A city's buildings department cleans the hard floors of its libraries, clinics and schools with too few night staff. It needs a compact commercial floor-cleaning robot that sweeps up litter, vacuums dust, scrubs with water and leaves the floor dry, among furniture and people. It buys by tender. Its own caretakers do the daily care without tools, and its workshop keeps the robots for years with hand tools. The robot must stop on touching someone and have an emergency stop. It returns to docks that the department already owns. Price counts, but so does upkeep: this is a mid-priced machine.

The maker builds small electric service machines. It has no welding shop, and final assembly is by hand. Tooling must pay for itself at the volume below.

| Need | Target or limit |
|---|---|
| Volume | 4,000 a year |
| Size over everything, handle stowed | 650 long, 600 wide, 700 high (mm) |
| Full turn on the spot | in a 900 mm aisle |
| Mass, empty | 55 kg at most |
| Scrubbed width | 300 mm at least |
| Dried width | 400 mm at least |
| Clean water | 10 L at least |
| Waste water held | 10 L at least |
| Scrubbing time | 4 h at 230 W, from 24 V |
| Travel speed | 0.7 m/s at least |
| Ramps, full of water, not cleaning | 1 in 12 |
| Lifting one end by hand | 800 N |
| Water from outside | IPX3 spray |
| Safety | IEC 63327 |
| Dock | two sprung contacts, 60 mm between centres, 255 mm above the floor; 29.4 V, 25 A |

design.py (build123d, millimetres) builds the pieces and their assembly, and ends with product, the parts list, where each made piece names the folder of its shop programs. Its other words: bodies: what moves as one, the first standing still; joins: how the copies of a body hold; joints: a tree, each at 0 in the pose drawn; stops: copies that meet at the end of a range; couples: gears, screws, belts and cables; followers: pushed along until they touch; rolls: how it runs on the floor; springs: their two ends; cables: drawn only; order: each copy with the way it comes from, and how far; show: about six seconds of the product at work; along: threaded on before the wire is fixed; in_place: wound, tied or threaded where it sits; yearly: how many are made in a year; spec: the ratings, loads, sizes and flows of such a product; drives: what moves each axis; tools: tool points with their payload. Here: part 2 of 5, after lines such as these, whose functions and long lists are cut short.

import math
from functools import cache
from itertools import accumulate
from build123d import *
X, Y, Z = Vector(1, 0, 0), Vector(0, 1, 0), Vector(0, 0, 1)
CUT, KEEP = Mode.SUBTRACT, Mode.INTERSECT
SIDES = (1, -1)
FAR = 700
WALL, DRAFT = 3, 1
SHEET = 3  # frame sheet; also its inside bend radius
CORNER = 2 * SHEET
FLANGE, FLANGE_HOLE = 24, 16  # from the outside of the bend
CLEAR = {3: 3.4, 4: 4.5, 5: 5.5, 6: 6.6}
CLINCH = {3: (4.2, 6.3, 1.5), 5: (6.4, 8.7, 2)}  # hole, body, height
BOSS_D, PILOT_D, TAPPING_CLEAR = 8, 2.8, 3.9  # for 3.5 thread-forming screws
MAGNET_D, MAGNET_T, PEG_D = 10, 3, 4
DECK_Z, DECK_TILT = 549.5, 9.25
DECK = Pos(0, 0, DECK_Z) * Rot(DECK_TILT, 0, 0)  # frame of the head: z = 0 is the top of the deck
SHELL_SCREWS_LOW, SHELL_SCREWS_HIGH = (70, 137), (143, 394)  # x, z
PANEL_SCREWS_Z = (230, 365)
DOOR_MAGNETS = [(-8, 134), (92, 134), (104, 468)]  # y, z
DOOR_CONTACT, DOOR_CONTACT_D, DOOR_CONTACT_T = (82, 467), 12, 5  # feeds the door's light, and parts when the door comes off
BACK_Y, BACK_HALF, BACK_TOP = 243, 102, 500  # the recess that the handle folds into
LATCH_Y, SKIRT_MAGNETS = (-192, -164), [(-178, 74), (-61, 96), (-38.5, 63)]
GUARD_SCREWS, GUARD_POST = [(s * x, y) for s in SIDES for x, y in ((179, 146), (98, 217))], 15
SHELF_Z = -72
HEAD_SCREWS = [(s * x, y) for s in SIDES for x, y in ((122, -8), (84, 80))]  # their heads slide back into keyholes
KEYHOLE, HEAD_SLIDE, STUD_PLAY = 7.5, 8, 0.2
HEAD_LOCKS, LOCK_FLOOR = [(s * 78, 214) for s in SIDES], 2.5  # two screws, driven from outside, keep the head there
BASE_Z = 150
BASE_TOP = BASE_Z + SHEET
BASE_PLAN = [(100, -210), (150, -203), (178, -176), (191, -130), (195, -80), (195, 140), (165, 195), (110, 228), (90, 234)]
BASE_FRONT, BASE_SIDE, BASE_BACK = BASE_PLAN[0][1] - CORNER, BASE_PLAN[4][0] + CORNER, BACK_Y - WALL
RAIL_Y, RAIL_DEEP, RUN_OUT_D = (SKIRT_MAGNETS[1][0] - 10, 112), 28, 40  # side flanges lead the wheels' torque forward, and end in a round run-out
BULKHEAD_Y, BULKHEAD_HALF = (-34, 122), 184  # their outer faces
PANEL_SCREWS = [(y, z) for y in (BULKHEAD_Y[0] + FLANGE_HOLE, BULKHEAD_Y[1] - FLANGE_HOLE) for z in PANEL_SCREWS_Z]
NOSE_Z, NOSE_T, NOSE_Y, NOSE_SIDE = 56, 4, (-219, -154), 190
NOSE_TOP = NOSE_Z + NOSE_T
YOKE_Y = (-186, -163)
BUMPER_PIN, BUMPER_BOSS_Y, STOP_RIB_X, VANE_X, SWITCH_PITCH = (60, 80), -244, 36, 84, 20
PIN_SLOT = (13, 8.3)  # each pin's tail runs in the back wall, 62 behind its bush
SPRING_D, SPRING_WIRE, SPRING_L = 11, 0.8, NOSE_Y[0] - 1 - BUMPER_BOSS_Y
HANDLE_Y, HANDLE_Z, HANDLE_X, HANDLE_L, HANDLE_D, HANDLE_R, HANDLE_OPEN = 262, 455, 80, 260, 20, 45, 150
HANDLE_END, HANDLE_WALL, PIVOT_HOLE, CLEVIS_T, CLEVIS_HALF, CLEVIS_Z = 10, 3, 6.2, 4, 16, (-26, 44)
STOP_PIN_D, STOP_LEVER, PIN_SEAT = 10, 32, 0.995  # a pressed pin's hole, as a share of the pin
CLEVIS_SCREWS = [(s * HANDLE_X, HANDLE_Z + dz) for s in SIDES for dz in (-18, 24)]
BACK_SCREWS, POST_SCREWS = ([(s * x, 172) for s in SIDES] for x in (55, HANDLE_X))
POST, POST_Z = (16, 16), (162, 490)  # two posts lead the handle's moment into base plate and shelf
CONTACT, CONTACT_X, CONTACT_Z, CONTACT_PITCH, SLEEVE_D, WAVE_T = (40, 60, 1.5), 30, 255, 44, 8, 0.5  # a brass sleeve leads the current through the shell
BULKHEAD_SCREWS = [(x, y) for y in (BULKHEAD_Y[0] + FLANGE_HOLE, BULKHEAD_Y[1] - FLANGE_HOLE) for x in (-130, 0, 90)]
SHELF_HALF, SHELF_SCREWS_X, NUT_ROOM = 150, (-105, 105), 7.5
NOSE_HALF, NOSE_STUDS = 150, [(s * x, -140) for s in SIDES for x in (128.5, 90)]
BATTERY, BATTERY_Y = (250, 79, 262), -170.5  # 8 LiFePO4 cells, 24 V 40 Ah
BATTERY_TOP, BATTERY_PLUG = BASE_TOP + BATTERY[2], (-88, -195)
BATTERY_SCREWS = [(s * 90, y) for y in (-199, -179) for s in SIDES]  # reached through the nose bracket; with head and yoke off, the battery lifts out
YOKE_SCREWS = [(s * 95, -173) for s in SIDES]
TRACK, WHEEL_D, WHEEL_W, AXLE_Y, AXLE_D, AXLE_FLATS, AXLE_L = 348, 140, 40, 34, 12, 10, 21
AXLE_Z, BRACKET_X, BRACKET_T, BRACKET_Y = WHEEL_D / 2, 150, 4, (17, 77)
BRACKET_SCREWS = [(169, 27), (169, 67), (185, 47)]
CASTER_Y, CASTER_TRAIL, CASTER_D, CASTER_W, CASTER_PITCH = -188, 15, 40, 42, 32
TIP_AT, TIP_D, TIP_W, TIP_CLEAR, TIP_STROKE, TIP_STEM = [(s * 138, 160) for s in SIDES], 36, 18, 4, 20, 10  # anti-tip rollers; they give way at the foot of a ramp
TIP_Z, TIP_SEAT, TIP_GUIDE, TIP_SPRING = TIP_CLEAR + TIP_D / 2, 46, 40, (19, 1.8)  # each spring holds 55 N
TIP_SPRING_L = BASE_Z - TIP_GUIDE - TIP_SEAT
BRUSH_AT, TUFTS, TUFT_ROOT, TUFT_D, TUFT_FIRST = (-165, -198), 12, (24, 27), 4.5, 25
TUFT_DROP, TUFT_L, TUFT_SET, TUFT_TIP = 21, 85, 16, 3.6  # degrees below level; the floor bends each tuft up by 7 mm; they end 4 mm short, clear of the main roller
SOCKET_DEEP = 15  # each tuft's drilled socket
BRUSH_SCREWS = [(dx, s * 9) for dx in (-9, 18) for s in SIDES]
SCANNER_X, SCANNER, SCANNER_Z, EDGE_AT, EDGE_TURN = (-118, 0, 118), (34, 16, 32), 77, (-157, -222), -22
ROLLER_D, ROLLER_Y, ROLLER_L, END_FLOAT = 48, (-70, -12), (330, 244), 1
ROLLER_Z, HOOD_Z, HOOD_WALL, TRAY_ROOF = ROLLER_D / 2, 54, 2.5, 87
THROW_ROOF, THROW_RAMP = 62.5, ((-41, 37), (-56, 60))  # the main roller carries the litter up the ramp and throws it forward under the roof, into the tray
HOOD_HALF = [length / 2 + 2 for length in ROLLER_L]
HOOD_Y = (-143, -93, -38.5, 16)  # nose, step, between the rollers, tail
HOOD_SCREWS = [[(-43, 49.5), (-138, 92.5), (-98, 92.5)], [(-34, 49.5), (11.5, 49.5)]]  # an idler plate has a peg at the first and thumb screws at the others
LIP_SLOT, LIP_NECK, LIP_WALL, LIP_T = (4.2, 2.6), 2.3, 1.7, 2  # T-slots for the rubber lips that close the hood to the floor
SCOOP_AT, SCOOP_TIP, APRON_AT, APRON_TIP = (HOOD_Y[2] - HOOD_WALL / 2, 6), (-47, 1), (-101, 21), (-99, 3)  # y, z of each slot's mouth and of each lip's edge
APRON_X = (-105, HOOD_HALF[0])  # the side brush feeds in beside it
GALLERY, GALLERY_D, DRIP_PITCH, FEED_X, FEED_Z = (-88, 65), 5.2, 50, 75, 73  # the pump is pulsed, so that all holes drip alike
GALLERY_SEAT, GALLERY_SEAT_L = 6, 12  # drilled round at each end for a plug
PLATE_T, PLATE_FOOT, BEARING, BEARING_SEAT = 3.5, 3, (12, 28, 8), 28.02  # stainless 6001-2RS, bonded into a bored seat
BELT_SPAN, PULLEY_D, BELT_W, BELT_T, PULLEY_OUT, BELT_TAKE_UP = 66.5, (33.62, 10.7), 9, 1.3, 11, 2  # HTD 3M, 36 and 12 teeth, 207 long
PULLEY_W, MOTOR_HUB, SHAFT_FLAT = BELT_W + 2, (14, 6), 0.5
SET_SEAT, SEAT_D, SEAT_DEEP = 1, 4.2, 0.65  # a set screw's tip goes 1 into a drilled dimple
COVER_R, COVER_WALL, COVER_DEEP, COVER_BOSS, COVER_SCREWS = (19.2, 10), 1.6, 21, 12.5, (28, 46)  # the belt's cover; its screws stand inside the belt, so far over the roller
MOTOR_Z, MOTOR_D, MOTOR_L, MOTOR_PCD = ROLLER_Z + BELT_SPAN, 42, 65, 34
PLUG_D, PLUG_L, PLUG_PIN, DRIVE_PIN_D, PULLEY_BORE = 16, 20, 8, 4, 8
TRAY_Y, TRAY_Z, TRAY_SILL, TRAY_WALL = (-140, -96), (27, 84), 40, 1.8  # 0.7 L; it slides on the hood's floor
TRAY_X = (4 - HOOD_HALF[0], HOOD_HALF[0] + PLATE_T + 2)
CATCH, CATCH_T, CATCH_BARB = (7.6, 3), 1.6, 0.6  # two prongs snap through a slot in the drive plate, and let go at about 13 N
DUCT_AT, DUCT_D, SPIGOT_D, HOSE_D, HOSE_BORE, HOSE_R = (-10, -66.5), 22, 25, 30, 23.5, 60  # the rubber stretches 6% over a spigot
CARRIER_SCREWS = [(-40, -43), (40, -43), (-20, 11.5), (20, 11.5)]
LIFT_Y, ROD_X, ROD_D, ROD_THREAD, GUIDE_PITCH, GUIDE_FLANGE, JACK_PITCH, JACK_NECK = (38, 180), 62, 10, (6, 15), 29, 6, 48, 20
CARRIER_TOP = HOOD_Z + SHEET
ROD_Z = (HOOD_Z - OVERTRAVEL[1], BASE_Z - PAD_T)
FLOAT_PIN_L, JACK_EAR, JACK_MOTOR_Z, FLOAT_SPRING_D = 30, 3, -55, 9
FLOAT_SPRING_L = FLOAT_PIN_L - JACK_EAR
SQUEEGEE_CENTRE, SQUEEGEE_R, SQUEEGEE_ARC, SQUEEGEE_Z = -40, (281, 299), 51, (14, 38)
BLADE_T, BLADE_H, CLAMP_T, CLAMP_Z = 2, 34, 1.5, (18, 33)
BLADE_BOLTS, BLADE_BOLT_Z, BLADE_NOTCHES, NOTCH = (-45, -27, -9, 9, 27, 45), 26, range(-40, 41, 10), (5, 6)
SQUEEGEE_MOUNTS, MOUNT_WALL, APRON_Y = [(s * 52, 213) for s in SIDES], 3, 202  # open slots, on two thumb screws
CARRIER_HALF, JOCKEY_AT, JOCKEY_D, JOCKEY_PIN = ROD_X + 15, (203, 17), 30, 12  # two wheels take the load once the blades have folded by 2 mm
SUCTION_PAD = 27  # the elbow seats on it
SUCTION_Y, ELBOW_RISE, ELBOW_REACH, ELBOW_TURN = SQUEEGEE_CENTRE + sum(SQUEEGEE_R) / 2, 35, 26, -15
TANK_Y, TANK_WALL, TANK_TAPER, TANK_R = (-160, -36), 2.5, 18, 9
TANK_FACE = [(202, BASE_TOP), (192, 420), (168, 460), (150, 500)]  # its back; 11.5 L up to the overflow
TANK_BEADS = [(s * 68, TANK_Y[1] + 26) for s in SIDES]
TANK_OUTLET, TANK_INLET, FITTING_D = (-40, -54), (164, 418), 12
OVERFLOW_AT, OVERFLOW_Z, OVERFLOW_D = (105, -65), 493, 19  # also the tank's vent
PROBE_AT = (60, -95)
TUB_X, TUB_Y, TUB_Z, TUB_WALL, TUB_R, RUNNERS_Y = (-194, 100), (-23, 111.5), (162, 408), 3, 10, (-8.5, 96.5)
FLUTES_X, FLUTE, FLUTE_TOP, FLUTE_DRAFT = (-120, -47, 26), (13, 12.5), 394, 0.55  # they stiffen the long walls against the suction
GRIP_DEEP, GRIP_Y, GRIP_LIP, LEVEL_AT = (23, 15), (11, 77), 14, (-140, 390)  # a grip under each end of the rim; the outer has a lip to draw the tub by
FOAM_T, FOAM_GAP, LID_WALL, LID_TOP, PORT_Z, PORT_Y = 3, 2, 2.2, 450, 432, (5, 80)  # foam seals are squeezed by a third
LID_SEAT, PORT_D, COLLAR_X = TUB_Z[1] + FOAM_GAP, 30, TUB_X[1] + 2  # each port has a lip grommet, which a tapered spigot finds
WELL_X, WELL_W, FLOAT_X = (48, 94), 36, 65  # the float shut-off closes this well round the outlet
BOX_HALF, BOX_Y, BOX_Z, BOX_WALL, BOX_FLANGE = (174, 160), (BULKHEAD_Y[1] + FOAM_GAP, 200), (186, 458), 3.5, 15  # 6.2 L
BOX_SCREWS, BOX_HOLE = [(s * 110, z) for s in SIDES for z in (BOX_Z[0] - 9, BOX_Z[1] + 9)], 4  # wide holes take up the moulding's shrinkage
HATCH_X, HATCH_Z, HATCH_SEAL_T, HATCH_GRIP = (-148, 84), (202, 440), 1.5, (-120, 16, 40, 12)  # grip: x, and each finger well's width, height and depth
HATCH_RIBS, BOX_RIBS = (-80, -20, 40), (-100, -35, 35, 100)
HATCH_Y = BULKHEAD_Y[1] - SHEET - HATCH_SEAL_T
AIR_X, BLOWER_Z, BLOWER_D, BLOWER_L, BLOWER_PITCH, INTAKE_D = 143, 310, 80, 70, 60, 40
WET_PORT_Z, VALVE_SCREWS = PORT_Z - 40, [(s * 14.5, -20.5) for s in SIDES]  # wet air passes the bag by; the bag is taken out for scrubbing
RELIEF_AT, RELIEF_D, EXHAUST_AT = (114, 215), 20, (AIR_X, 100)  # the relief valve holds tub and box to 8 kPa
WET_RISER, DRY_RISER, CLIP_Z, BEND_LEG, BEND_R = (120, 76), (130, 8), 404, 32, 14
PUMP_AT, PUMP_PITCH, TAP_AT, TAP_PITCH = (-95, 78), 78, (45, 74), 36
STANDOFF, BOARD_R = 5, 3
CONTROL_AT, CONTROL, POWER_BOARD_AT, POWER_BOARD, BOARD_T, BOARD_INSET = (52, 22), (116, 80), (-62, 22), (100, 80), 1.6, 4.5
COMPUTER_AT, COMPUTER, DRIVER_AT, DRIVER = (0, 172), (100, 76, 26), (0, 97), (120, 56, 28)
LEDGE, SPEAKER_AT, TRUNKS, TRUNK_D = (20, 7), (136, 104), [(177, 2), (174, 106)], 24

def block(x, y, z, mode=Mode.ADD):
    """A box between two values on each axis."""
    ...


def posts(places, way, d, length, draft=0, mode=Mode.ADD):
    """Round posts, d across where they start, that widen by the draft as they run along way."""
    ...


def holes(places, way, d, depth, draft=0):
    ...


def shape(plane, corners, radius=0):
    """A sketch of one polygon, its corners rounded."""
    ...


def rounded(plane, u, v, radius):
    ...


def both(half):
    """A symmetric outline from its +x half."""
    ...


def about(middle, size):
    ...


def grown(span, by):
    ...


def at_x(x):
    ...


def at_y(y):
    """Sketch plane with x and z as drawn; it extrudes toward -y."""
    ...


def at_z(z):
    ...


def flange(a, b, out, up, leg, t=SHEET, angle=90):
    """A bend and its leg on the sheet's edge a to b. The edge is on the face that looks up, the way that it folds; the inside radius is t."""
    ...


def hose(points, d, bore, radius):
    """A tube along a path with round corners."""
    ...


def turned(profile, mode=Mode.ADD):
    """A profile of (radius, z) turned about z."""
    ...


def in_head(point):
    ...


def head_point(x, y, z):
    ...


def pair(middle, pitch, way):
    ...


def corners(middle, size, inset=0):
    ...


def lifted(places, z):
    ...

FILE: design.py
def both_sides(places):
    return [(s * p[0], *p[1:]) for s in SIDES for p in places]


def rod_places(y):
    return [(s * ROD_X, y) for s in SIDES]


def float_places():
    return [(x, y) for y in LIFT_Y for x in about(0, JACK_PITCH)]


def tip_screws():
    return [q for at in TIP_AT for q in pair((*at, BASE_TOP), GUIDE_PITCH, Y)]


def under_base():
    """Where pump and water valve hang under the base plate."""
    return pair((*PUMP_AT, BASE_Z), PUMP_PITCH, X) + pair((*TAP_AT, BASE_Z), TAP_PITCH, Y)


def make_base_plate():
    side, front, back = BASE_SIDE - CORNER, BASE_FRONT + CORNER, BASE_BACK - CORNER
    _, (skirt_y, skirt_z), (low_y, low_z) = SKIRT_MAGNETS
    with BuildPart() as p:
        extrude(shape(at_z(BASE_Z), both(BASE_PLAN)), amount=SHEET)
        flange((-84, front, BASE_Z), (84, front, BASE_Z), -Y, -Z, FLANGE)
        flange((-88, back, BASE_TOP), (88, back, BASE_TOP), Y, Z, 32)
        for s in SIDES:
            holes([(s * side, RAIL_Y[0] - RUN_OUT_D / 2, BASE_Z)], Z, RUN_OUT_D, SHEET)
            flange((s * side, RAIL_Y[0], BASE_Z), (s * side, RAIL_Y[1], BASE_Z), X * s, -Z, RAIL_DEEP)
            block((s * BASE_SIDE, s * (BASE_SIDE - SHEET)), (RAIL_Y[0], low_y + 7), (skirt_z - 9, BASE_TOP - RAIL_DEEP))
            block((s * BASE_SIDE, s * (BASE_SIDE - SHEET)), about(low_y, 14), (low_z - 8, skirt_z))  # the main roller is drawn out past this leg
            holes([(s * BASE_SIDE, skirt_y + 12, skirt_z)], -X * s, PEG_D + 0.2, SHEET)
        holes([(-BASE_SIDE, y + 12, z) for y, z in DOOR_MAGNETS[:2]], X, PEG_D + 0.2, SHEET)
        holes([(s * SHELL_SCREWS_LOW[0], BASE_FRONT, SHELL_SCREWS_LOW[1]) for s in SIDES], Y, TAPPING_CLEAR, SHEET)
        holes([(x, BASE_BACK, z) for x, z in BACK_SCREWS], -Y, 3, SHEET)
        holes([(x, BASE_BACK, z) for x, z in POST_SCREWS], -Y, CLEAR[4], SHEET)
        holes(lifted(BULKHEAD_SCREWS + BATTERY_SCREWS + both_sides(BRACKET_SCREWS), BASE_Z), Z, CLEAR[5], SHEET)
        holes(lifted([q for y in LIFT_Y for q in rod_places(y)], BASE_Z), Z, ROD_THREAD[0] + 0.1, SHEET)  # drilled in a jig, which sets the rods' distance
        holes([(0, y, BASE_Z) for y in LIFT_Y], Z, JACK_NECK + 2, SHEET)
        holes(lifted(TIP_AT, BASE_Z), Z, 14.5, SHEET)
        holes(tip_screws(), -Z, CLEAR[4], SHEET)
        holes(lifted(GUARD_SCREWS, BASE_Z), Z, 4, SHEET)
        holes(lifted(NOSE_STUDS, BASE_Z), Z, 5, SHEET)
        holes(lifted(float_places(), BASE_Z), Z, 5.1, SHEET)
        holes(under_base(), Z, 3, SHEET)
        holes(lifted([WET_RISER, DRY_RISER, EXHAUST_AT], BASE_Z), Z, HOSE_D, SHEET)
        holes(lifted([TANK_OUTLET], BASE_Z), Z, FITTING_D + 12, SHEET)
        holes(lifted([OVERFLOW_AT], BASE_Z), Z, OVERFLOW_D + 12, SHEET)
        holes(lifted(TRUNKS, BASE_Z), Z, TRUNK_D, SHEET)  # cable ways
    return p.part


def shelf_z(y, z=SHELF_Z - SHEET):
    """Height of the shelf's underside."""
    return DECK_Z + y * math.tan(math.radians(DECK_TILT)) + z / math.cos(math.radians(DECK_TILT))


def shelf_screws():
    return [(x, in_head((0, y, shelf_z(y))).Y) for y in (BULKHEAD_Y[0] + FLANGE_HOLE, BULKHEAD_Y[1] - FLANGE_HOLE) for x in SHELF_SCREWS_X]


def bulkhead(face, way):
    """A cross wall, with flanges that fold along way for base plate, shelf and left panel."""
    inner, up, edge = face + way * SHEET, Y * way, BULKHEAD_HALF
    low, top = BASE_TOP + CORNER, shelf_z(face + way * CORNER, SHELF_Z - SHEET - CORNER)
    shoulder = [(edge, top - 28), (SHELF_HALF, top)] if way > 0 else [(edge, top - 6), (edge - 6, top)]
    extrude(shape(at_y(max(face, inner)), both([(edge, low), *shoulder])), amount=SHEET)
    flange((-edge + 10, inner, low), (102, inner, low), -Z, up, FLANGE)
    flange((-130, inner, top), (130, inner, top), Z, up, FLANGE, angle=90 - way * DECK_TILT)
    flange((edge, inner, PANEL_SCREWS_Z[0] - 40), (edge, inner, PANEL_SCREWS_Z[1] + 12), X, up, FLANGE)
    near = lambda y: abs(y - face) < 40
    holes([(x, y, BASE_TOP) for x, y in BULKHEAD_SCREWS if near(y)], Z, CLINCH[5][0], SHEET)
    holes([(edge + CORNER, y, z) for y, z in PANEL_SCREWS if near(y)], -X, TAPPING_CLEAR, SHEET)
    holes([head_point(x, y, SHELF_Z - SHEET) for x, y in shelf_screws() if near(y)], -Plane(DECK).z_dir, CLINCH[5][0], SHEET)


def clip_screws():
    return pair((WET_RISER[0], BULKHEAD_Y[0] + SHEET, CLIP_Z), 46, X)


def make_front_bulkhead():
    with BuildPart() as p:
        bulkhead(BULKHEAD_Y[0], 1)
        holes([(TANK_INLET[0], BULKHEAD_Y[0], TANK_INLET[1])], Y, FITTING_D + 10, SHEET)
        holes(clip_screws(), -Y, 3, SHEET)
    return p.part


def air_screws():
    """Screws of blower and air valve, on the rear bulkhead's back."""
    return pair((AIR_X, BULKHEAD_Y[1], BLOWER_Z), BLOWER_PITCH, Z) + [Vector(AIR_X + x, BULKHEAD_Y[1], PORT_Z + z) for x, z in VALVE_SCREWS]


def make_rear_bulkhead():
    y, (_, magnet_z) = BULKHEAD_Y[1], DOOR_MAGNETS[2]
    with BuildPart() as p:
        bulkhead(y, -1)
        flange((-BULKHEAD_HALF, y - SHEET, magnet_z - 11), (-BULKHEAD_HALF, y - SHEET, magnet_z + 9), -X, -Y, y - DOOR_CONTACT[0] + 8)
        extrude(rounded(at_y(y), HATCH_X, HATCH_Z, 12), amount=SHEET, mode=CUT)
        holes([(AIR_X, y, BLOWER_Z)], -Y, INTAKE_D + 0.6, SHEET)
        holes([(RELIEF_AT[0], y, RELIEF_AT[1])], -Y, RELIEF_D, SHEET)
        holes([(AIR_X, y, z) for z in (PORT_Z, WET_PORT_Z)], -Y, HOSE_D + 0.6, SHEET)
        holes(air_screws(), -Y, CLEAR[4], SHEET)
        holes([head_point(*at) for at in unit_screws(SHELF_Z - SHEET)[2:4]], -Plane(DECK).z_dir, NUT_ROOM, SHEET)  # room for the wheel driver's nuts
        holes([(x, y, z) for x, z in BOX_SCREWS], -Y, 3, SHEET)
    return p.part


def board_screws():
    return corners(CONTROL_AT, CONTROL, BOARD_INSET) + corners(POWER_BOARD_AT, POWER_BOARD, BOARD_INSET)


def unit_screws(z):
    """Screws of computer, wheel driver and speaker."""
    return pair((*COMPUTER_AT, z), COMPUTER[0] + 12, X) + pair((*DRIVER_AT, z), DRIVER[0] + 12, X) + pair((*SPEAKER_AT, z), 50, Y)


def make_shelf():
    under = SHELF_Z - SHEET
    front = in_head((0, BULKHEAD_Y[0], shelf_z(BULKHEAD_Y[0]))).Y
    back = in_head((0, BASE_BACK - CORNER, shelf_z(BASE_BACK - CORNER, under - SHEET))).Y
    with BuildPart() as p:
        extrude(shape(at_z(under), both([(SHELF_HALF, front), (SHELF_HALF, 160), (98, back)])), amount=SHEET)
        flange((-94, back, under), (94, back, under), Y, -Z, 86, angle=90 + DECK_TILT)
        holes(lifted(shelf_screws(), under), Z, CLEAR[5], SHEET)
        with BuildSketch(at_z(under)):
            with Locations(*[(x, y - HEAD_SLIDE / 2) for x, y in HEAD_SCREWS]):
                SlotCenterToCenter(HEAD_SLIDE, TAPPING_CLEAR, rotation=90)
                with Locations((0, -HEAD_SLIDE / 2)):
                    Circle(KEYHOLE / 2)
        extrude(amount=SHEET, mode=CUT)
        holes(lifted(board_screws() + HEAD_LOCKS, under) + unit_screws(under), Z, CLINCH[3][0], SHEET)
        holes([in_head((x, BASE_BACK, z)) for x, z in CLEVIS_SCREWS], in_head((0, -1, DECK_Z)), CLEAR[4], SHEET)
    return p.part


def caster_screws():
    return corners((0, CASTER_Y), (CASTER_PITCH, CASTER_PITCH))


def edge_place():
    return Pos(*EDGE_AT, NOSE_TOP) * Rot(0, 0, EDGE_TURN)


def edge_screws():
    return [Plane(edge_place()).from_local_coords((s * 7, 0, -NOSE_T)) for s in SIDES]


def scanner_screws(y):
    return [q for x in SCANNER_X for q in pair((x, y, SCANNER_Z + 11), 24, X)]


def switch_screws(y):
    return [q for s in SIDES for q in pair((s * VANE_X, y, BUMPER_PIN[1]), SWITCH_PITCH, Z)]


def make_nose_bracket():
    t, corner = NOSE_T, 2 * NOSE_T
    front, back, side, top = NOSE_Y[0] + corner, NOSE_Y[1] - corner, NOSE_SIDE - corner, NOSE_TOP
    magnet_y, magnet_z = SKIRT_MAGNETS[0]
    with BuildPart() as p:
        extrude(shape(at_z(NOSE_Z), both([(138, front), (138, front + 2), (142, front + 2), (142, -234), (168, -227), (side, -211), (side, back)])), amount=t)
        flange((-138, front, top), (138, front, top), -Y, Z, 44, t)
        flange((-NOSE_HALF, back, top), (NOSE_HALF, back, top), Y, Z, BASE_Z - NOSE_Z - corner, t)
        flange((-NOSE_HALF, NOSE_Y[1], BASE_Z - corner), (NOSE_HALF, NOSE_Y[1], BASE_Z - corner), Z, Y, 27, t)
        for s in SIDES:
            flange((s * side, magnet_y - 12, top), (s * side, back, top), X * s, Z, magnet_z + 9 - NOSE_Z, t)
            holes([(s * NOSE_SIDE, magnet_y + 12, magnet_z)], -X * s, PEG_D + 0.2, t)
        holes(lifted(NOSE_STUDS, BASE_Z), -Z, CLEAR[5], t)
        holes(lifted(BATTERY_SCREWS, NOSE_Z), Z, 11, t)
        holes(lifted(caster_screws(), NOSE_Z), Z, CLEAR[4], t)
        holes([(*BRUSH_AT, NOSE_Z)], Z, 10, t)
        holes([(BRUSH_AT[0] + x, BRUSH_AT[1] + y, NOSE_Z) for x, y in BRUSH_SCREWS] + edge_screws(), Z, CLEAR[3], t)
        holes(scanner_screws(NOSE_Y[0]) + switch_screws(NOSE_Y[0]), Y, 3, t)
        holes([(s * BUMPER_PIN[0], NOSE_Y[0], BUMPER_PIN[1]) for s in SIDES], Y, 10, t)
        with BuildSketch(at_y(NOSE_Y[1])):
            with Locations(*both_sides([BUMPER_PIN])):
                SlotOverall(*PIN_SLOT)
        extrude(amount=t, mode=CUT)
    return p.part


def make_battery_yoke():
    x, z = SHELL_SCREWS_HIGH
    with BuildPart() as p:
        extrude(rounded(at_z(BATTERY_TOP), about(0, 2 * x + 22), YOKE_Y, 0), amount=SHEET)
        for s in SIDES:
            flange((s * (x - 11), YOKE_Y[0], BATTERY_TOP), (s * (x + 11), YOKE_Y[0], BATTERY_TOP), -Y, -Z, BATTERY_TOP + SHEET - z + 8)
        with BuildSketch(at_y(YOKE_Y[0] - SHEET)):  # forks, which drop over the front shell's screws
            with Locations(*both_sides([(x, z - 5)])):
                SlotCenterToCenter(10, TAPPING_CLEAR, rotation=90)
        extrude(amount=SHEET, mode=CUT)
        holes(lifted(YOKE_SCREWS, BATTERY_TOP), Z, CLEAR[5], SHEET)
    return p.part


def wheel_bracket(side):
    top = BASE_Z - 2 * BRACKET_T
    with BuildPart() as p:
        with BuildSketch(at_x(side * (BRACKET_X - BRACKET_T / 2))):
            add(shape(Plane.XY, [(BRACKET_Y[0], AXLE_Z - 17), (AXLE_Y + 17, AXLE_Z - 17), (BRACKET_Y[1], AXLE_Z + 30), (BRACKET_Y[1], top), (BRACKET_Y[0], top)]))
            with BuildSketch(mode=CUT):  # takes the axle's flats
                with Locations((AXLE_Y, AXLE_Z)):
                    Circle(AXLE_D / 2 + 0.15)
                    Rectangle(AXLE_FLATS + 0.3, 2 * AXLE_D, mode=KEEP)
        extrude(amount=BRACKET_T / 2, both=True)
        flange((side * BRACKET_X, BRACKET_Y[0], top), (side * BRACKET_X, BRACKET_Y[1], top), Z, X * side, 47, BRACKET_T)
        holes([(side * x, y, BASE_Z) for x, y in BRACKET_SCREWS], -Z, CLINCH[5][0], BRACKET_T)
    return p.part


def make_left_wheel_bracket():
    return wheel_bracket(1)


def make_right_wheel_bracket():
    return wheel_bracket(-1)


# ================================================================ handle and charging plates
def handle_stop():
    """Where the stop pin stands from the pivot: y, z."""
    aside, turn = (HANDLE_D + STOP_PIN_D) / 2, math.radians(HANDLE_OPEN)
    return STOP_LEVER * math.sin(turn) + aside * math.cos(turn), -STOP_LEVER * math.cos(turn) + aside * math.sin(turn)


def make_clevis():
    t, half, back = CLEVIS_T, CLEVIS_HALF - CLEVIS_T, BACK_Y - HANDLE_Y
    with BuildPart() as p:
        block(about(0, 2 * (half - t)), (back, back + t), CLEVIS_Z)
        for s in SIDES:
            flange(*[(s * (half - t), back + t, z) for z in CLEVIS_Z], X * s, Y, 31, t)
        holes([(0, back, z - HANDLE_Z) for _, z in CLEVIS_SCREWS[:2]], Y, CLEAR[4], t)
        holes([(-20, 0, 0)], X, PIVOT_HOLE, 40)
        holes([(-20, *handle_stop())], X, STOP_PIN_D * PIN_SEAT, 40)
    return p.part


def post_holes():
    return [(0, 0, z) for _, z in POST_SCREWS[:1] + CLEVIS_SCREWS[:2]]


def make_back_post():
    """y = 0 bears on the flanges of base plate and shelf."""
    with BuildPart() as p:
        block(about(0, POST[0]), (-POST[1], 0), POST_Z)
        holes(post_holes(), -Y, 4, POST[1])
    return p.part


def make_handle():
    with BuildPart() as p:
        hose([(-HANDLE_X, 0, HANDLE_END), (-HANDLE_X, 0, -HANDLE_L), (HANDLE_X, 0, -HANDLE_L), (HANDLE_X, 0, HANDLE_END)], HANDLE_D, HANDLE_D - 2 * HANDLE_WALL, HANDLE_R)
        holes([(-100, 0, 0)], X, PIVOT_HOLE, 200)
    return p.part


PIVOT_PROFILE = [(0, 2), (4.5, 2), (5, 1.5), (5, 0), (3, 0), (3, -32.2), (2.5, -32.2), (2.5, -33), (3, -33), (3, -35), (2.5, -35.5), (0, -35.5)]  # groove for DIN 6799 5


def make_pivot_pin():
    with BuildPart() as p:
        turned(PIVOT_PROFILE)
    return p.part


def make_charging_plate():
    with BuildPart() as p:
        extrude(rounded(Plane.XY, about(0, CONTACT[0]), about(0, CONTACT[1]), 5), amount=CONTACT[2])
        holes(pair((0, 0, 0), CONTACT_PITCH, Y), Z, CLEAR[4], CONTACT[2])
    return p.part


# ================================================================ side brush
def tuft_planes():
    """z runs along each tuft, from the floor of its socket, and y points up."""
    drop, out = math.radians(TUFT_DROP), []
    for k in range(TUFTS):
        turn = math.radians(TUFT_FIRST + k * 360 / TUFTS)
        way = Vector(math.cos(turn), math.sin(turn))
        out.append(Plane(way * TUFT_ROOT[0] + Z * TUFT_ROOT[1], x_dir=Z.cross(way), z_dir=way * math.cos(drop) - Z * math.sin(drop)))
    return out


def hub_moulding():
    """The hub before the tufts' sockets are drilled."""
    with BuildPart() as p:
        turned([(0, 27), (6, 27), (6.5, 32), (7, 32), (7, 33), (6.3, 53), (0, 53)])
        turned([(5, 29), (20, 29), (20.5, 24), (23, 24), (23.5, 32), (23.4, 33), (5, 33)])
        with BuildSketch(at_z(32)):  # a root for each tuft
            with PolarLocations(29, TUFTS, TUFT_FIRST):
                RectangleRounded(16, 7.4, 1)
        extrude(amount=-14, taper=1)
        with BuildSketch(at_z(18)):  # each is cored from below
            with PolarLocations(29.5, TUFTS, TUFT_FIRST):
                RectangleRounded(9, 3, 1)
        extrude(amount=11, taper=1, mode=CUT)
        with BuildSketch(at_z(53)):  # takes the motor's D shaft
            Circle(3.1)
            with Locations((5.6, 0)):
                Rectangle(6, 8, mode=CUT)
        extrude(amount=-12, taper=0.5, mode=CUT)
        holes([(0, 0, 27)], Z, 7, 11, -1)
        holes([(0, 0, 38)], Z, CLEAR[3], 3)
    return p.part


def make_brush_hub():
    with BuildPart() as p:
        add(hub_moulding())
        for tuft in tuft_planes():
            holes([tuft.origin], tuft.z_dir, TUFT_D, SOCKET_DEEP)
            holes([tuft.origin], -tuft.z_dir, TUFT_D, 1.3, -59)  # the drill's point
    return p.part


# ================================================================ brush deck
def octagon(middle, flats):
    r = flats / 2 / math.cos(math.pi / 8)
    return [(round(middle[0] + r * math.cos(a), 2), round(middle[1] + r * math.sin(a), 2)) for a in (math.pi / 8 + k * math.pi / 4 for k in range(8))]


def lip_foot(at):
    """Round a T-slot that opens downward, from its rear side to its front."""
    (y, z), (wide, high), neck, t = at, LIP_SLOT, LIP_NECK / 2, LIP_WALL
    half = [(wide / 2 + t, high + 2 * t), (wide / 2 + t, 0), (neck, 0), (neck, t), (wide / 2, t), (wide / 2, t + high)]
    return [(round(y + u, 2), round(z + v, 2)) for u, v in both(half)]


def lip_section(at, tip):
    """A rubber lip; its head is 0.2 larger than the slot."""
    (y, z), wide, low, high, t = at, LIP_SLOT[0] / 2 + 0.1, LIP_WALL - 0.1, LIP_WALL + LIP_SLOT[1] + 0.1, LIP_T / 2
    head = [(y + u, z + v) for u, v in both([(t, -0.5), (t, low), (wide, low), (wide, high)])]
    return [(round(u, 2), round(v, 2)) for u, v in (*head, (tip[0] - t, tip[1] + 0.6), (tip[0] - t, tip[1]), (tip[0] + t, tip[1]))]


def hood_section(k):
    """The extruded section of the main hood (0) or the second (1), in y and z."""
    (nose, step, mid, tail), t, top, bead = HOOD_Y, HOOD_WALL, HOOD_Z, HOOD_Z - 9
    if k:
        return [(mid, top), (tail, top), (tail, 12), (tail - t, 12), (tail - t, bead - 2), (tail - 5, bead), (tail - 9, bead), (tail - 11, top - t), (mid + 11, top - t), (mid + 9, bead), (mid, bead)]
    roof, floor, scoop, apron = TRAY_ROOF, TRAY_Z[0], lip_foot(SCOOP_AT), lip_foot(APRON_AT)
    outside = [(nose, floor - t), (nose, roof + 10), (nose + 10, roof + 10), (nose + 11, roof), (step - 11, roof), (step - 10, roof + 10), (step, roof + 10), (step, FEED_Z), (step + 9.5, FEED_Z), (step + 11, FEED_Z - 3),
               (step + 11, THROW_ROOF), (THROW_RAMP[1][0] + 1.4, THROW_ROOF), (mid - 10.5, top), (mid, top), (mid, scoop[0][1])]
    inside = [(mid - t, scoop[0][1] + 3), *THROW_RAMP, (step - t, THROW_ROOF - t), (step - t, roof - t), (nose + t, roof - t), (nose + t, floor)]
    return outside + scoop + inside + apron[:-1] + [(apron[-1][0], floor - t)]


def drip_holes():
    return [(DRIP_PITCH * k, *GALLERY) for k in range(-3, 4)]


def hood(k):
    half = HOOD_HALF[k]
    extrude(shape(at_x(-half), hood_section(k)), amount=2 * half)
    for s in SIDES:
        holes([(s * half, y, z) for y, z in HOOD_SCREWS[k]], -X * s, 4, 12)
    holes(lifted(CARRIER_SCREWS[2 * k : 2 * k + 2], HOOD_Z), -Z, 4, 12 if k else 10)

def make_main_hood():
    with BuildPart() as p:
        hood(0)
        extrude(shape(at_x(0), octagon(GALLERY, GALLERY_D)), amount=HOOD_HALF[0], both=True, mode=CUT)  # water gallery
        for s in SIDES:
            holes([(s * HOOD_HALF[0], *GALLERY)], -X * s, GALLERY_SEAT, GALLERY_SEAT_L)
        holes(drip_holes(), -Z, 1.5, 6)
        holes([(FEED_X, *GALLERY)], Z, 5, 10)
        holes([(*DUCT_AT, THROW_ROOF)], -Z, DUCT_D, 2 * HOOD_WALL)
    return p.part


def make_second_hood():
    with BuildPart() as p:
        hood(1)
    return p.part


def make_scoop_lip():
    with BuildPart() as p:
        extrude(shape(at_x(0), lip_section(SCOOP_AT, SCOOP_TIP)), amount=HOOD_HALF[0], both=True)
    return p.part


def make_front_lip():
    with BuildPart() as p:
        extrude(shape(at_x(APRON_X[0]), lip_section(APRON_AT, APRON_TIP)), amount=APRON_X[1] - APRON_X[0])
    return p.part


def motor_screws(k):
    return [(ROLLER_Y[k] + MOTOR_PCD / 2 * math.sin(a), MOTOR_Z + MOTOR_PCD / 2 * math.cos(a)) for a in (0, math.pi / 2, -math.pi / 2)]


def end_plate(k, side):
    """Closes a hood and carries the roller's bearing; on the right it carries the motor too."""
    (nose, step, mid, tail), y, x, out = HOOD_Y, ROLLER_Y[k], side * HOOD_HALF[k], X * side
    top, brow = MOTOR_Z + 23 if side < 0 else HOOD_Z + 3, TRAY_ROOF + 11
    if k:
        edge = [(mid + 0.6, 16), (y - 12, PLATE_FOOT), (y + 12, PLATE_FOOT), (tail + 0.6, 14), (tail + 0.6, top), (mid + 0.6, top)]
    elif side < 0:  # the side brush's tufts pass under its nose
        edge = [(nose - 2, 25), (step - 12, 18), (y - 20, 12), (y - 9, PLATE_FOOT), (mid, PLATE_FOOT), (mid, top), (step - 2, top), (step - 14, brow), (nose - 2, brow)]
    else:
        edge = [(nose - 2, 18), (step - 14, PLATE_FOOT), (mid, PLATE_FOOT), (mid, top), (step + 2, brow), (nose - 2, brow)]
    with BuildPart() as p:
        extrude(shape(at_x(x), edge, 3), amount=PLATE_T, dir=out, taper=DRAFT)
        posts([(x, y, ROLLER_Z)], out, BEARING[1] + 7, BEARING[2] + 2, -1.5)
        holes([(x, y, ROLLER_Z)], out, BEARING_SEAT, BEARING[2])
        holes([(x, y, ROLLER_Z)], out, BEARING[1] - 5, 12)
        holes([(x, *q) for q in HOOD_SCREWS[k][side > 0 :]], out, CLEAR[4], PLATE_T)
        if side > 0:
            posts([(x, *HOOD_SCREWS[k][0])], -out, PEG_D - 0.2, 5, -0.6)
        else:
            with BuildSketch(at_x(x)):  # the motor slides to tension its belt
                for places, d in (([(y, MOTOR_Z)], 22.2), (motor_screws(k), CLEAR[3])):
                    with Locations(*places):
                        SlotCenterToCenter(BELT_TAKE_UP, d, rotation=90)
            extrude(amount=PLATE_T, dir=out, taper=-DRAFT, mode=CUT)
            tips = [Vector(x, y, ROLLER_Z + up) + out * (PLATE_T + COVER_BOSS) for up in COVER_SCREWS]
            posts(tips, -out, BOSS_D, COVER_BOSS, DRAFT)
            holes(tips, -out, PILOT_D + 0.1, COVER_BOSS, -0.5)
        if not k:
            window = (grown(TRAY_Y, 0.4), (TRAY_Z[0] - 0.3, TRAY_Z[1] + 0.4)) if side > 0 else (about(sum(TRAY_Y) / 2, CATCH[0]), grown((TRAY_Z[1] - CATCH[1], TRAY_Z[1]), 0.6))
            extrude(rounded(at_x(x), *window, 0.4), amount=PLATE_T, dir=out, taper=-DRAFT, mode=CUT)
            posts([(x, *GALLERY)], -out, GALLERY_SEAT - 0.2, 3, -DRAFT)  # locates the plate and backs the gallery's plug
            holes([Vector(x, *GALLERY) - out * 3], out, 2.4, 3, -DRAFT)
    return p.part


def make_main_drive_plate():
    return end_plate(0, -1)


def make_main_idler_plate():
    return end_plate(0, 1)


def make_second_drive_plate():
    return end_plate(1, -1)


def make_second_idler_plate():
    return end_plate(1, 1)


def belt_loop(z, big, small):
    """The outline round both pulleys; the roller is at the origin, and the motor along x."""
    lean = math.asin((big - small) / BELT_SPAN)
    touch = lambda x, r, s: (x + r * math.sin(lean), s * r * math.cos(lean))
    with BuildSketch(at_z(z)) as s:
        with BuildLine():
            ThreePointArc(touch(0, big, 1), (-big, 0), touch(0, big, -1))
            ThreePointArc(touch(BELT_SPAN, small, 1), (BELT_SPAN + small, 0), touch(BELT_SPAN, small, -1))
            for side in SIDES:
                Line(touch(0, big, side), touch(BELT_SPAN, small, side))
        make_face()
    return s.sketch


def cover_body(wall):
    """The room in the belt's cover, grown by a wall; z = 0 lies on the drive plate."""
    with BuildPart() as p:
        extrude(belt_loop(0, *[r + 0.4 + wall for r in COVER_R]), amount=COVER_DEEP + wall, dir=Z, taper=DRAFT)
        holes([(x, 0, COVER_BOSS + wall) for x in COVER_SCREWS], Z, BOSS_D + 2 * (COVER_WALL - wall), COVER_DEEP, DRAFT)  # wells for the screws' heads
    return p.part


def make_belt_cover():
    with BuildPart() as p:
        add(cover_body(COVER_WALL))
        add(cover_body(0), mode=CUT)
        holes([(x, 0, COVER_BOSS) for x in COVER_SCREWS], Z, TAPPING_CLEAR, COVER_WALL)
    return p.part


def plug_profile(driven):
    """z = 0 is the bearing's inner face; the nose goes into the roller."""
    nose, seat, stub, tip = (PLUG_D - 0.06) / 2, (BEARING[0] + 0.01) / 2, (PULLEY_BORE - 0.02) / 2, PULLEY_OUT + PULLEY_W  # the seat is m5
    end = [(seat, PULLEY_OUT - 0.5), (seat - 0.5, PULLEY_OUT), (stub, PULLEY_OUT), (stub, tip - 0.5), (stub - 0.5, tip), (0, tip)] if driven else [(seat, 8.5), (seat - 0.5, 9), (0, 9)]
    return [(0, -PLUG_L), (nose - 1, -PLUG_L), (nose, 1 - PLUG_L), (nose, 0), (seat, 0), *end]


def make_drive_plug():
    with BuildPart() as p:
        turned(plug_profile(True))
        holes([(0, -PLUG_D, -PLUG_PIN)], Y, DRIVE_PIN_D * PIN_SEAT, 2 * PLUG_D)
        seat, point = Vector(SEAT_DEEP - PULLEY_BORE / 2, 0, PULLEY_OUT + PULLEY_W / 2), SEAT_D / 2 / math.tan(math.radians(59))
        holes([seat], -X, SEAT_D, SEAT_DEEP)  # for the pulley's set screw
        holes([seat + X * point], -X, 0, point, 59)
    return p.part


def make_idler_plug():
    with BuildPart() as p:
        turned(plug_profile(False))
    return p.part


def tray_mouth():
    """The opening toward the roller."""
    with BuildPart() as p:
        extrude(shape(at_y(TRAY_Y[1] + 1), both([(156, TRAY_SILL), (158, TRAY_Z[1] + 1)])), amount=6)
    return p.part


def tray_body(inset):
    with BuildPart() as p:
        extrude(rounded(at_z(TRAY_Z[1]), grown(TRAY_X, -inset), grown(TRAY_Y, -inset), 3 - inset), amount=TRAY_Z[0] - TRAY_Z[1] + inset, taper=DRAFT)
    return p.part


def make_debris_tray():
    high, middle, face, slot = TRAY_Z[1], sum(TRAY_Y) / 2, HOOD_HALF[0] + PLATE_T, CATCH[0] / 2
    flank = slot - 0.1
    prong = [(TRAY_X[0] + 1, flank), (-face - 0.1, flank), (-face - 0.9, slot + CATCH_BARB), (-face - 1.4, slot + CATCH_BARB), (-face - 4.5, flank - 1), (-face - 4.5, flank - CATCH_T), (TRAY_X[0] + 1, flank - CATCH_T)]
    with BuildPart() as p:
        add(tray_body(0))
        extrude(rounded(at_z(high), (face + 0.1, face + 14), grown(TRAY_Y, 3), 1), amount=-2)  # pull tab; its wings stop on the idler plate, so the tray goes in one way only
        add([tray_body(TRAY_WALL), tray_mouth()], mode=CUT)
        for s in SIDES:
            extrude(shape(at_z(high), [(x, middle + s * y) for x, y in prong]), amount=-CATCH[1])
    return p.part


SPIGOT_BORE = 19
SPIGOT_PROFILE = [(SPIGOT_BORE / 2, -HOOD_WALL), (DUCT_D / 2 - 0.35, -HOOD_WALL), (DUCT_D / 2 - 0.05, 0.3 - HOOD_WALL), (DUCT_D / 2 - 0.05, 0), (SPIGOT_D / 2, 0), (SPIGOT_D / 2, 16.5), (SPIGOT_D / 2 - 1, 17.5), (SPIGOT_BORE / 2, 17.5)]


def make_suction_spigot():
    with BuildPart() as p:
        turned(SPIGOT_PROFILE)
    return p.part


def guide_screws(y):
    return [(x, y + d) for x, _ in rod_places(y) for d in about(0, GUIDE_PITCH)]


def carrier(edge, y, screws, clear):
    extrude(shape(at_z(HOOD_Z), both(edge), 4), amount=SHEET)
    holes(lifted(rod_places(y), HOOD_Z), Z, ROD_D + 1.5, SHEET)
    holes(lifted(guide_screws(y), HOOD_Z), Z, 5, SHEET)  # the bearings find their place on the rods before they are tightened
    holes([(0, y, HOOD_Z)], Z, CLEAR[5], SHEET)
    holes(lifted(screws, HOOD_Z), Z, clear, SHEET)


def make_deck_carrier():
    y = LIFT_Y[0]
    with BuildPart() as p:
        carrier([(50, -48.5), (50, y - 26), (CARRIER_HALF, y - 22), (CARRIER_HALF, y + 22)], y, CARRIER_SCREWS, CLEAR[4])
    return p.part


def make_squeegee_carrier():
    y = LIFT_Y[1]
    with BuildPart() as p:
        carrier([(CARRIER_HALF, y - 22), (CARRIER_HALF, 224), (40, 232)], y, SQUEEGEE_MOUNTS, CLINCH[5][0])
        for s in SIDES:
            flange(*[(s * CARRIER_HALF, v, HOOD_Z) for v in about(JOCKEY_AT[0], 22)], X * s, -Z, CARRIER_TOP - JOCKEY_AT[1] + 7)
            holes([(s * (CARRIER_HALF + CORNER), *JOCKEY_AT)], -X * s, 5.1, SHEET)
    return p.part


def make_guide_rod():
    length, r = ROD_Z[1] - ROD_Z[0], ROD_D / 2
    with BuildPart() as p:
        turned([(0, 0), (r - 0.5, 0), (r, 0.5), (r, length - 0.5), (r - 0.5, length), (0, length)])
        holes([(0, 0, 0)], Z, *ROD_THREAD)
        holes([(0, 0, length)], -Z, *ROD_THREAD)
    return p.part


# ================================================================ squeegee
def radial(angle):
    return Vector(math.sin(math.radians(angle)), math.cos(math.radians(angle)))


def arc_point(r, angle, z):
    return Y * SQUEEGEE_CENTRE + radial(angle) * r + Z * z


def arc_band(section, arc=SQUEEGEE_ARC, mode=Mode.ADD):
    """A section of (radius, z) swept along the squeegee."""
    start = Plane(Y * SQUEEGEE_CENTRE, x_dir=radial(arc), z_dir=radial(arc).cross(Z))
    revolve(shape(start, section), Axis(Y * SQUEEGEE_CENTRE, Z), 2 * arc, mode=mode)


def bolt_holes(d):
    for angle in BLADE_BOLTS:
        holes([arc_point(SQUEEGEE_R[0] - 8, angle, BLADE_BOLT_Z)], radial(angle), d, 42)


def cross_wall(angle, t, low):
    """Across the squeegee's channel, from its roof down."""
    top = SQUEEGEE_Z[1] - WALL
    extrude(rounded(Plane(arc_point(0, 0, top), x_dir=radial(angle)), grown(SQUEEGEE_R, -0.4), about(0, t), 0), amount=low - top, taper=0.6)


def make_squeegee_frame():
    (r0, r1), (low, high), lean = SQUEEGEE_R, SQUEEGEE_Z, 0.2
    with BuildPart() as p:
        arc_band([(r0 + lean, low), (r1 - lean, low), (r1, high - WALL), (r1, high), (r0, high), (r0, high - WALL)])
        extrude(shape(at_z(high - WALL), both([(CARRIER_HALF - 5, APRON_Y), (CARRIER_HALF - 5, 234), (20, 244)])), amount=WALL)  # apron for the lift
        for x, y in SQUEEGEE_MOUNTS:
            wide = CLEAR[5] + 2 * MOUNT_WALL
            extrude(rounded(at_z(high), about(x, wide), (APRON_Y, y + wide / 2), 1), amount=HOOD_Z - high, taper=0.6)
            extrude(rounded(at_z(high), about(x, MOUNT_WALL), (y + 4, y + 16), 0), amount=HOOD_Z - high, taper=0.6)
            extrude(rounded(at_z(high - WALL), about(x, CLEAR[5]), (APRON_Y - 10, y + CLEAR[5] / 2), 2.7), amount=HOOD_Z - high + WALL, taper=-0.6, mode=CUT)
        extrude(rounded(at_z(high), about(0, SUCTION_PAD), about(SUCTION_Y, SUCTION_PAD), 8), amount=-WALL)
        posts([(0, SUCTION_Y, high + 16)], -Z, SPIGOT_D - 0.1, 16, 0.6)
        arc_band([(r0 + WALL - lean, low), (r1 - WALL + lean, low), (r1 - WALL, high - WALL), (r0 + WALL, high - WALL)], SQUEEGEE_ARC - 0.6, CUT)
        for s in SIDES:  # the ends are shut to 5 above the floor, so that the air comes in under the front blade
            extrude(shape(Plane(arc_point(0, 0, 0), x_dir=radial(s * SQUEEGEE_ARC), z_dir=radial(s * SQUEEGEE_ARC).cross(Z)), [(r0 - 1, low - 1), (r1 + 1, low - 1), (r1 + 1, high - 6), (r0 - 1, high - 6)]), amount=4, both=True, mode=CUT)
            cross_wall(s * (SQUEEGEE_ARC - 0.7), WALL, 5)
            for angle in BLADE_BOLTS:  # a rib each side of a bolt takes its pull
                cross_wall(angle + s * 0.8, 2, BLADE_BOLT_Z - 6)
        holes([(0, SUCTION_Y, high)], Z, 19.4, 20, 0.6)
        with BuildSketch(at_z(high)):
            with Locations((0, SUCTION_Y)):
                Circle(9.6)
                Rectangle(30, r1 - r0 - 2 * WALL - 0.4, mode=KEEP)
        extrude(amount=-WALL, mode=CUT)
        bolt_holes(CLEAR[4])
    return p.part


def strip(r, t, z):
    arc_band([(r, z[0]), (r + t, z[0]), (r + t, z[1]), (r, z[1])])
    bolt_holes(CLEAR[4])


def make_front_blade():
    with BuildPart() as p:
        strip(SQUEEGEE_R[0] - BLADE_T, BLADE_T, (0, BLADE_H))
        with Locations(*[Plane(arc_point(SQUEEGEE_R[0], a, 0), x_dir=radial(a), z_dir=Z) for a in BLADE_NOTCHES]):  # water passes here
            Box(10, NOTCH[0], 2 * NOTCH[1], mode=CUT)
    return p.part


def make_rear_blade():
    with BuildPart() as p:
        strip(SQUEEGEE_R[1], BLADE_T, (0, BLADE_H))
    return p.part


def make_front_clamp():
    with BuildPart() as p:
        strip(SQUEEGEE_R[0] - BLADE_T - CLAMP_T, CLAMP_T, CLAMP_Z)
    return p.part


def make_rear_clamp():
    with BuildPart() as p:
        strip(SQUEEGEE_R[1] + BLADE_T, CLAMP_T, CLAMP_Z)
    return p.part


# ================================================================ tanks and dust box
def drawn_in(corners, by):
    """A polygon with each side moved inward."""
    c = [Vector(p) for p in corners]
    inward = [Z.cross(b - a).normalized() for a, b in zip(c, c[1:] + c[:1])]
    return [tuple(p + (m + n) * by / (1 + m.dot(n)))[:2] for p, m, n in zip(c, inward[-1:] + inward, inward)]


def crease(part, edge):
    """The angle between the faces at an edge."""
    a, b = (f.normal_at(edge @ 0.5) for f in part.faces() if any(edge.is_same(e) for e in f.edges()))
    return a.get_angle(b)


@cache
def tank_body(inset):
    bay = BATTERY_Y + BATTERY[1] / 2 + 1.5 + inset
    with BuildPart() as p:
        loft([shape(at_y(y), drawn_in(both([(x - less, z) for x, z in TANK_FACE]), inset)) for y, less in zip(grown(TANK_Y, -inset), (TANK_TAPER, 0))], ruled=True)
        half, horn = BATTERY[0] / 2 + 5 + inset, BATTERY_TOP - 10 - inset
        extrude(shape(at_y(bay), both([(half, 0), (half, horn), (250, horn), (250, FAR)]), TANK_R + 6 - inset), amount=45, taper=-2, mode=CUT)  # the battery's bay is open upward
        hollow = lambda e: abs(e.center().Y - bay) < 0.01 and BASE_TOP + 10 < e.center().Z < horn + 0.01 and abs(e.center().X) < 170
        fillet(p.edges().filter_by(hollow), TANK_R + 1 + inset)
        fillet([e for e in p.edges() if abs(crease(p.part, e)) > 10], TANK_R - inset)
        holes(lifted(TANK_BEADS, 0), Z, 60 + 2 * inset, FAR)  # beads keep the back from warping
    return p.part


def tank_ports():
    """Outlet, inlet, overflow and level probe: place, way in, d."""
    return [(Vector(*TANK_OUTLET, BASE_TOP), Z, FITTING_D), (Vector(TANK_INLET[0], TANK_Y[1], TANK_INLET[1]), -Y, FITTING_D), (Vector(*OVERFLOW_AT, BASE_TOP), Z, OVERFLOW_D),
            (Vector(*PROBE_AT, TANK_FACE[-1][1]), -Z, FITTING_D)]


def make_clean_tank():
    with BuildPart() as p:
        add(tank_body(0))
        add(tank_body(TANK_WALL), mode=CUT)
        for at, way, d in tank_ports():
            holes([at - way], way, d, TANK_WALL + 2)
    return p.part


def tub_section(z, grow):
    return rounded(at_z(z), grown(TUB_X, grow), grown(TUB_Y, grow), TUB_R + grow)


def tub_recess(x, y, top, grow):
    """A recess in the tub's wall, open downward."""
    with BuildPart() as p:
        extrude(rounded(at_z(TUB_Z[0] - 1), grown(x, grow), grown(y, grow), 2 + grow), amount=top + grow - TUB_Z[0] + 1, taper=FLUTE_DRAFT)
    return p.part


def tub_body(inset):
    """The tub's outside, or the room in it."""
    (low, high), (x0, x1), (wide, deep) = TUB_Z, TUB_X, FLUTE
    with BuildPart() as p:
        extrude(tub_section(high, -inset), amount=low - high + inset, taper=DRAFT)
        add([tub_recess(about(x, wide), about(y, 2 * deep), FLUTE_TOP, inset) for x in FLUTES_X for y in TUB_Y], mode=CUT)
        add(tub_recess(about(x1, 2 * GRIP_DEEP[1]), GRIP_Y, FLUTE_TOP, inset), mode=CUT)
        add(tub_recess(about(x0, 2 * GRIP_DEEP[0]), GRIP_Y, FLUTE_TOP - (0 if inset else GRIP_LIP), inset), mode=CUT)
        if not inset:
            add(tub_recess((x0 + 1, x0 + GRIP_DEEP[0]), GRIP_Y, FLUTE_TOP, 0), mode=CUT)
    return p.part


def make_waste_tub():
    low = TUB_Z[0]
    with BuildPart() as p:
        add(tub_body(0))
        add(tub_body(TUB_WALL), mode=CUT)
        for y in RUNNERS_Y:  # they run between the bulkheads' flanges
            extrude(rounded(at_z(low + 1), grown(TUB_X, -10), about(y, 2), 0.5), amount=BASE_TOP - low - 1, taper=DRAFT)
    return p.part


def make_lid_gasket():
    with BuildPart() as p:
        extrude(tub_section(0, 0), amount=FOAM_T)
        extrude(tub_section(0, -4), amount=FOAM_T, mode=CUT)
    return p.part


def well_section(z, grow):
    return rounded(at_z(z), grown(WELL_X, grow), grown(about(PORT_Y[1], WELL_W), grow), 4 + grow)


def make_waste_lid():
    seat, t = LID_SEAT, LID_WALL
    with BuildPart() as p:
        extrude(tub_section(seat + t, 0.2 + t), amount=-8 - t, taper=-0.6)
        extrude(tub_section(seat + t, -t), amount=LID_TOP - seat - t, taper=DRAFT)
        posts([(COLLAR_X, y, PORT_Z) for y in PORT_Y], -X, PORT_D + 2 * t - 0.2, 6, DRAFT)
        extrude(tub_section(seat, 0.3), amount=-8, taper=-0.6, mode=CUT)
        extrude(tub_section(seat, -2 * t), amount=LID_TOP - seat - t, taper=DRAFT, mode=CUT)
        extrude(rounded(at_z(LID_TOP - 1), (-80, TUB_X[1] - t - 1.5), about(sum(PORT_Y) / 2, 1.9), 0), amount=-34, taper=0.6)  # baffle: the air goes round it and drops its water
        extrude(well_section(seat, 1.8), amount=LID_TOP - seat - 1, taper=-0.6)
        extrude(well_section(seat, 0), amount=LID_TOP - seat - t, taper=0.6, mode=CUT)
        for x in FLUTES_X:  # lugs hold the tub's rim out against the suction
            for y, s in zip(TUB_Y, SIDES):
                extrude(rounded(at_z(LID_TOP - 1), about(x, 2.2), sorted((y + s * (TUB_WALL + 0.1), y + s * 20)), 0), amount=seat - 6 - LID_TOP, taper=0.6)
        holes([(TUB_X[1] - 8, y, PORT_Z) for y in PORT_Y], X, PORT_D, 20)
    return p.part


def box_mouth(y, grow):
    return rounded(at_y(y), about(0, 2 * (BOX_HALF[0] + grow)), grown(BOX_Z, grow), 16 + grow)


def box_body(inset):
    with BuildPart() as p:
        loft([box_mouth(BOX_Y[0], -inset), rounded(at_y(BOX_Y[1] - inset), about(0, 2 * (BOX_HALF[1] - inset)), grown(BOX_Z, -inset - 3), 16 - inset)], ruled=True)
        fillet(p.edges().group_by(Axis.Y)[-1], 12 - inset)
    return p.part


def make_dust_box():
    with BuildPart() as p:
        add(box_body(0))
        extrude(rounded(at_y(BOX_Y[0]), about(0, 2 * BOX_HALF[0] + 10), grown(BOX_Z, BOX_FLANGE), 12), amount=-WALL)
        add(box_body(BOX_WALL), mode=CUT)
        for x in BOX_RIBS:
            extrude(rounded(at_y(BOX_Y[1]), about(x, 2.4), grown(BOX_Z, -18), 0), amount=-5, taper=DRAFT)
        posts([(x, BULKHEAD_Y[1], z) for x, z in BOX_SCREWS], Y, BOSS_D, FOAM_GAP, DRAFT)  # they set the seal's squeeze
        holes([(x, BULKHEAD_Y[1], z) for x, z in BOX_SCREWS], Y, BOX_HOLE, FOAM_GAP + WALL)
    return p.part


def hatch_section(grow):
    return rounded(at_y(HATCH_Y), grown(HATCH_X, grow), grown(HATCH_Z, grow), 12 + grow)


def hatch_wells(wall):
    """Two finger wells with a fin between them."""
    x, wide, high, deep = HATCH_GRIP
    with BuildPart() as p:
        for s in SIDES:
            extrude(rounded(at_y(HATCH_Y - WALL), grown(about(x + s * (wide + WALL) / 2, wide), wall), grown(about(sum(HATCH_Z) / 2, high), wall), 3 + wall), amount=-deep - wall, taper=DRAFT)
    return p.part


def make_bag_hatch():
    """Bag and filter are changed through it."""
    with BuildPart() as p:
        extrude(hatch_section(15), amount=WALL, taper=DRAFT)
        extrude(hatch_section(-0.5), amount=-HATCH_SEAL_T - SHEET, taper=DRAFT)  # rim that locates it
        extrude(hatch_section(-2.5), amount=-HATCH_SEAL_T - SHEET, taper=-DRAFT, mode=CUT)
        for x in HATCH_RIBS:
            extrude(rounded(at_y(HATCH_Y), about(x, 2), grown(HATCH_Z, -4), 0), amount=-10, taper=DRAFT)
        add(hatch_wells(2.4))
        add(hatch_wells(0), mode=CUT)
    return p.part


# ================================================================ boards
def bare_board(size):
    extrude(rounded(Plane.XY, about(0, size[0]), about(0, size[1]), BOARD_R), amount=BOARD_T)
    holes(lifted(corners((0, 0), size, BOARD_INSET), 0), Z, 3.2, BOARD_T)


def make_control_board():
    with BuildPart() as p:
        bare_board(CONTROL)
    return p.part


def make_power_board():
    with BuildPart() as p:
        bare_board(POWER_BOARD)
    return p.part


# ================================================================ springs
def coil(d, length, wire=SPRING_WIRE):
    posts([(0, 0, 0)], Z, d, length)
    holes([(0, 0, 0)], Z, d - 2 * wire, length)


def make_tip_spring():
    with BuildPart() as p:
        coil(TIP_SPRING[0], TIP_SPRING_L, TIP_SPRING[1])
    return p.part


def make_bumper_spring():
    with BuildPart() as p:
        coil(SPRING_D, SPRING_L)
    return p.part


def make_float_spring():
    with BuildPart() as p:
        coil(FLOAT_SPRING_D, FLOAT_SPRING_L)
    return p.part


def make_wheel_stator():
    """z = 0 bears on the bracket."""
    with BuildPart() as p:
        posts([(0, 0, 0)], -Z, AXLE_D, AXLE_L)
        for s in SIDES:
            block((-10, 10), (s * AXLE_FLATS / 2, s * 10), (-AXLE_L, 0), CUT)
        turned([(0, 0), (10, 0), (10, 11), (46, 11), (46, 35), (6, 35), (6, 39), (0, 39)])
        holes([(0, 0, -AXLE_L)], Z, 6, 3)  # the leads come out here
    return p.part


def make_wheel_rotor():
    z0 = (TRACK - WHEEL_W) / 2 - BRACKET_X
    z1 = z0 + WHEEL_W
    with BuildPart() as p:
        posts([(0, 0, z0)], Z, WHEEL_D, WHEEL_W)
        fillet(p.edges().filter_by(GeomType.CIRCLE), 6)
        for z, way in ((z0, Z), (z1, -Z)):  # rim inside the tyre
            holes([(0, 0, z)], way, 112, 2, -30)
        turned([(0, z0), (10.05, z0), (10.05, 10.5), (46.5, 10.5), (46.5, 35.5), (6.05, 35.5), (6.05, 39.1), (0, 39.1)], CUT)
        with Locations((0, 0, z1 - 1.5)):
            with PolarLocations(50, 6, 30):
                Cylinder(3, 2)
            Cylinder(16, 2)
        with BuildSketch(at_z(z1 - 0.5)):  # sockets of the cover's screws
            with PolarLocations(50, 6, 30):
                RegularPolygon(1.25, 6, major_radius=False)
        extrude(amount=-1.5, mode=CUT)
    return p.part


def make_caster_plate():
    with BuildPart() as p:
        extrude(rounded(at_z(NOSE_Z), about(0, CASTER_PITCH + 11), about(0, CASTER_PITCH + 11), 5), amount=-3)
        holes(lifted(corners((0, 0), (CASTER_PITCH, CASTER_PITCH)), NOSE_Z), -Z, CLEAR[4], 3)
        turned([(0, 53), (15, 53), (15, 50), (6, 50), (6, 46), (9, 46), (9, 43.5), (0, 43.5)])
    return p.part


def make_caster_fork():
    y, z, half = -CASTER_TRAIL, CASTER_D / 2, CASTER_W / 2 + 1
    with BuildPart() as p:
        extrude(rounded(at_z(24), (-32, 32), (-33, 16), 14), amount=20)
        posts([(0, 0, 44)], Z, 30, 5.95)
        posts([(-half, y, z)], X, CASTER_D + 2, 2 * half, mode=CUT)
        for s in SIDES:
            extrude(shape(at_x(s * half), [(y - 8, z - 6), (y - 5, 6), (y + 5, 6), (y + 15, z - 3), (8, 25), (y - 8, 25)], 2), amount=s * 3)  # the wheels meet a sill before the cheeks do
            posts([(s * half, y, 11)], X * s, 5, 16)
            posts([(s * 31, y, 11)], X * s, 11, 5)
        posts([(-half, y, z)], X, 6, 2 * half)
        turned([(0, 50), (6.05, 50), (6.05, 46.05), (9.05, 46.05), (9.05, 43.4), (0, 43.4)], CUT)
    return p.part


def make_caster_wheels():
    with BuildPart() as p:
        for z in (-CASTER_W / 2, 1):
            posts([(0, 0, z)], Z, CASTER_D, CASTER_W / 2 - 1)
        fillet(p.edges().filter_by(GeomType.CIRCLE), 4)
        posts([(0, 0, -CASTER_W / 2 - 0.8)], Z, 12, CASTER_W + 1.6)
        holes([(0, 0, -30)], Z, 6.1, 60)
    return p.part
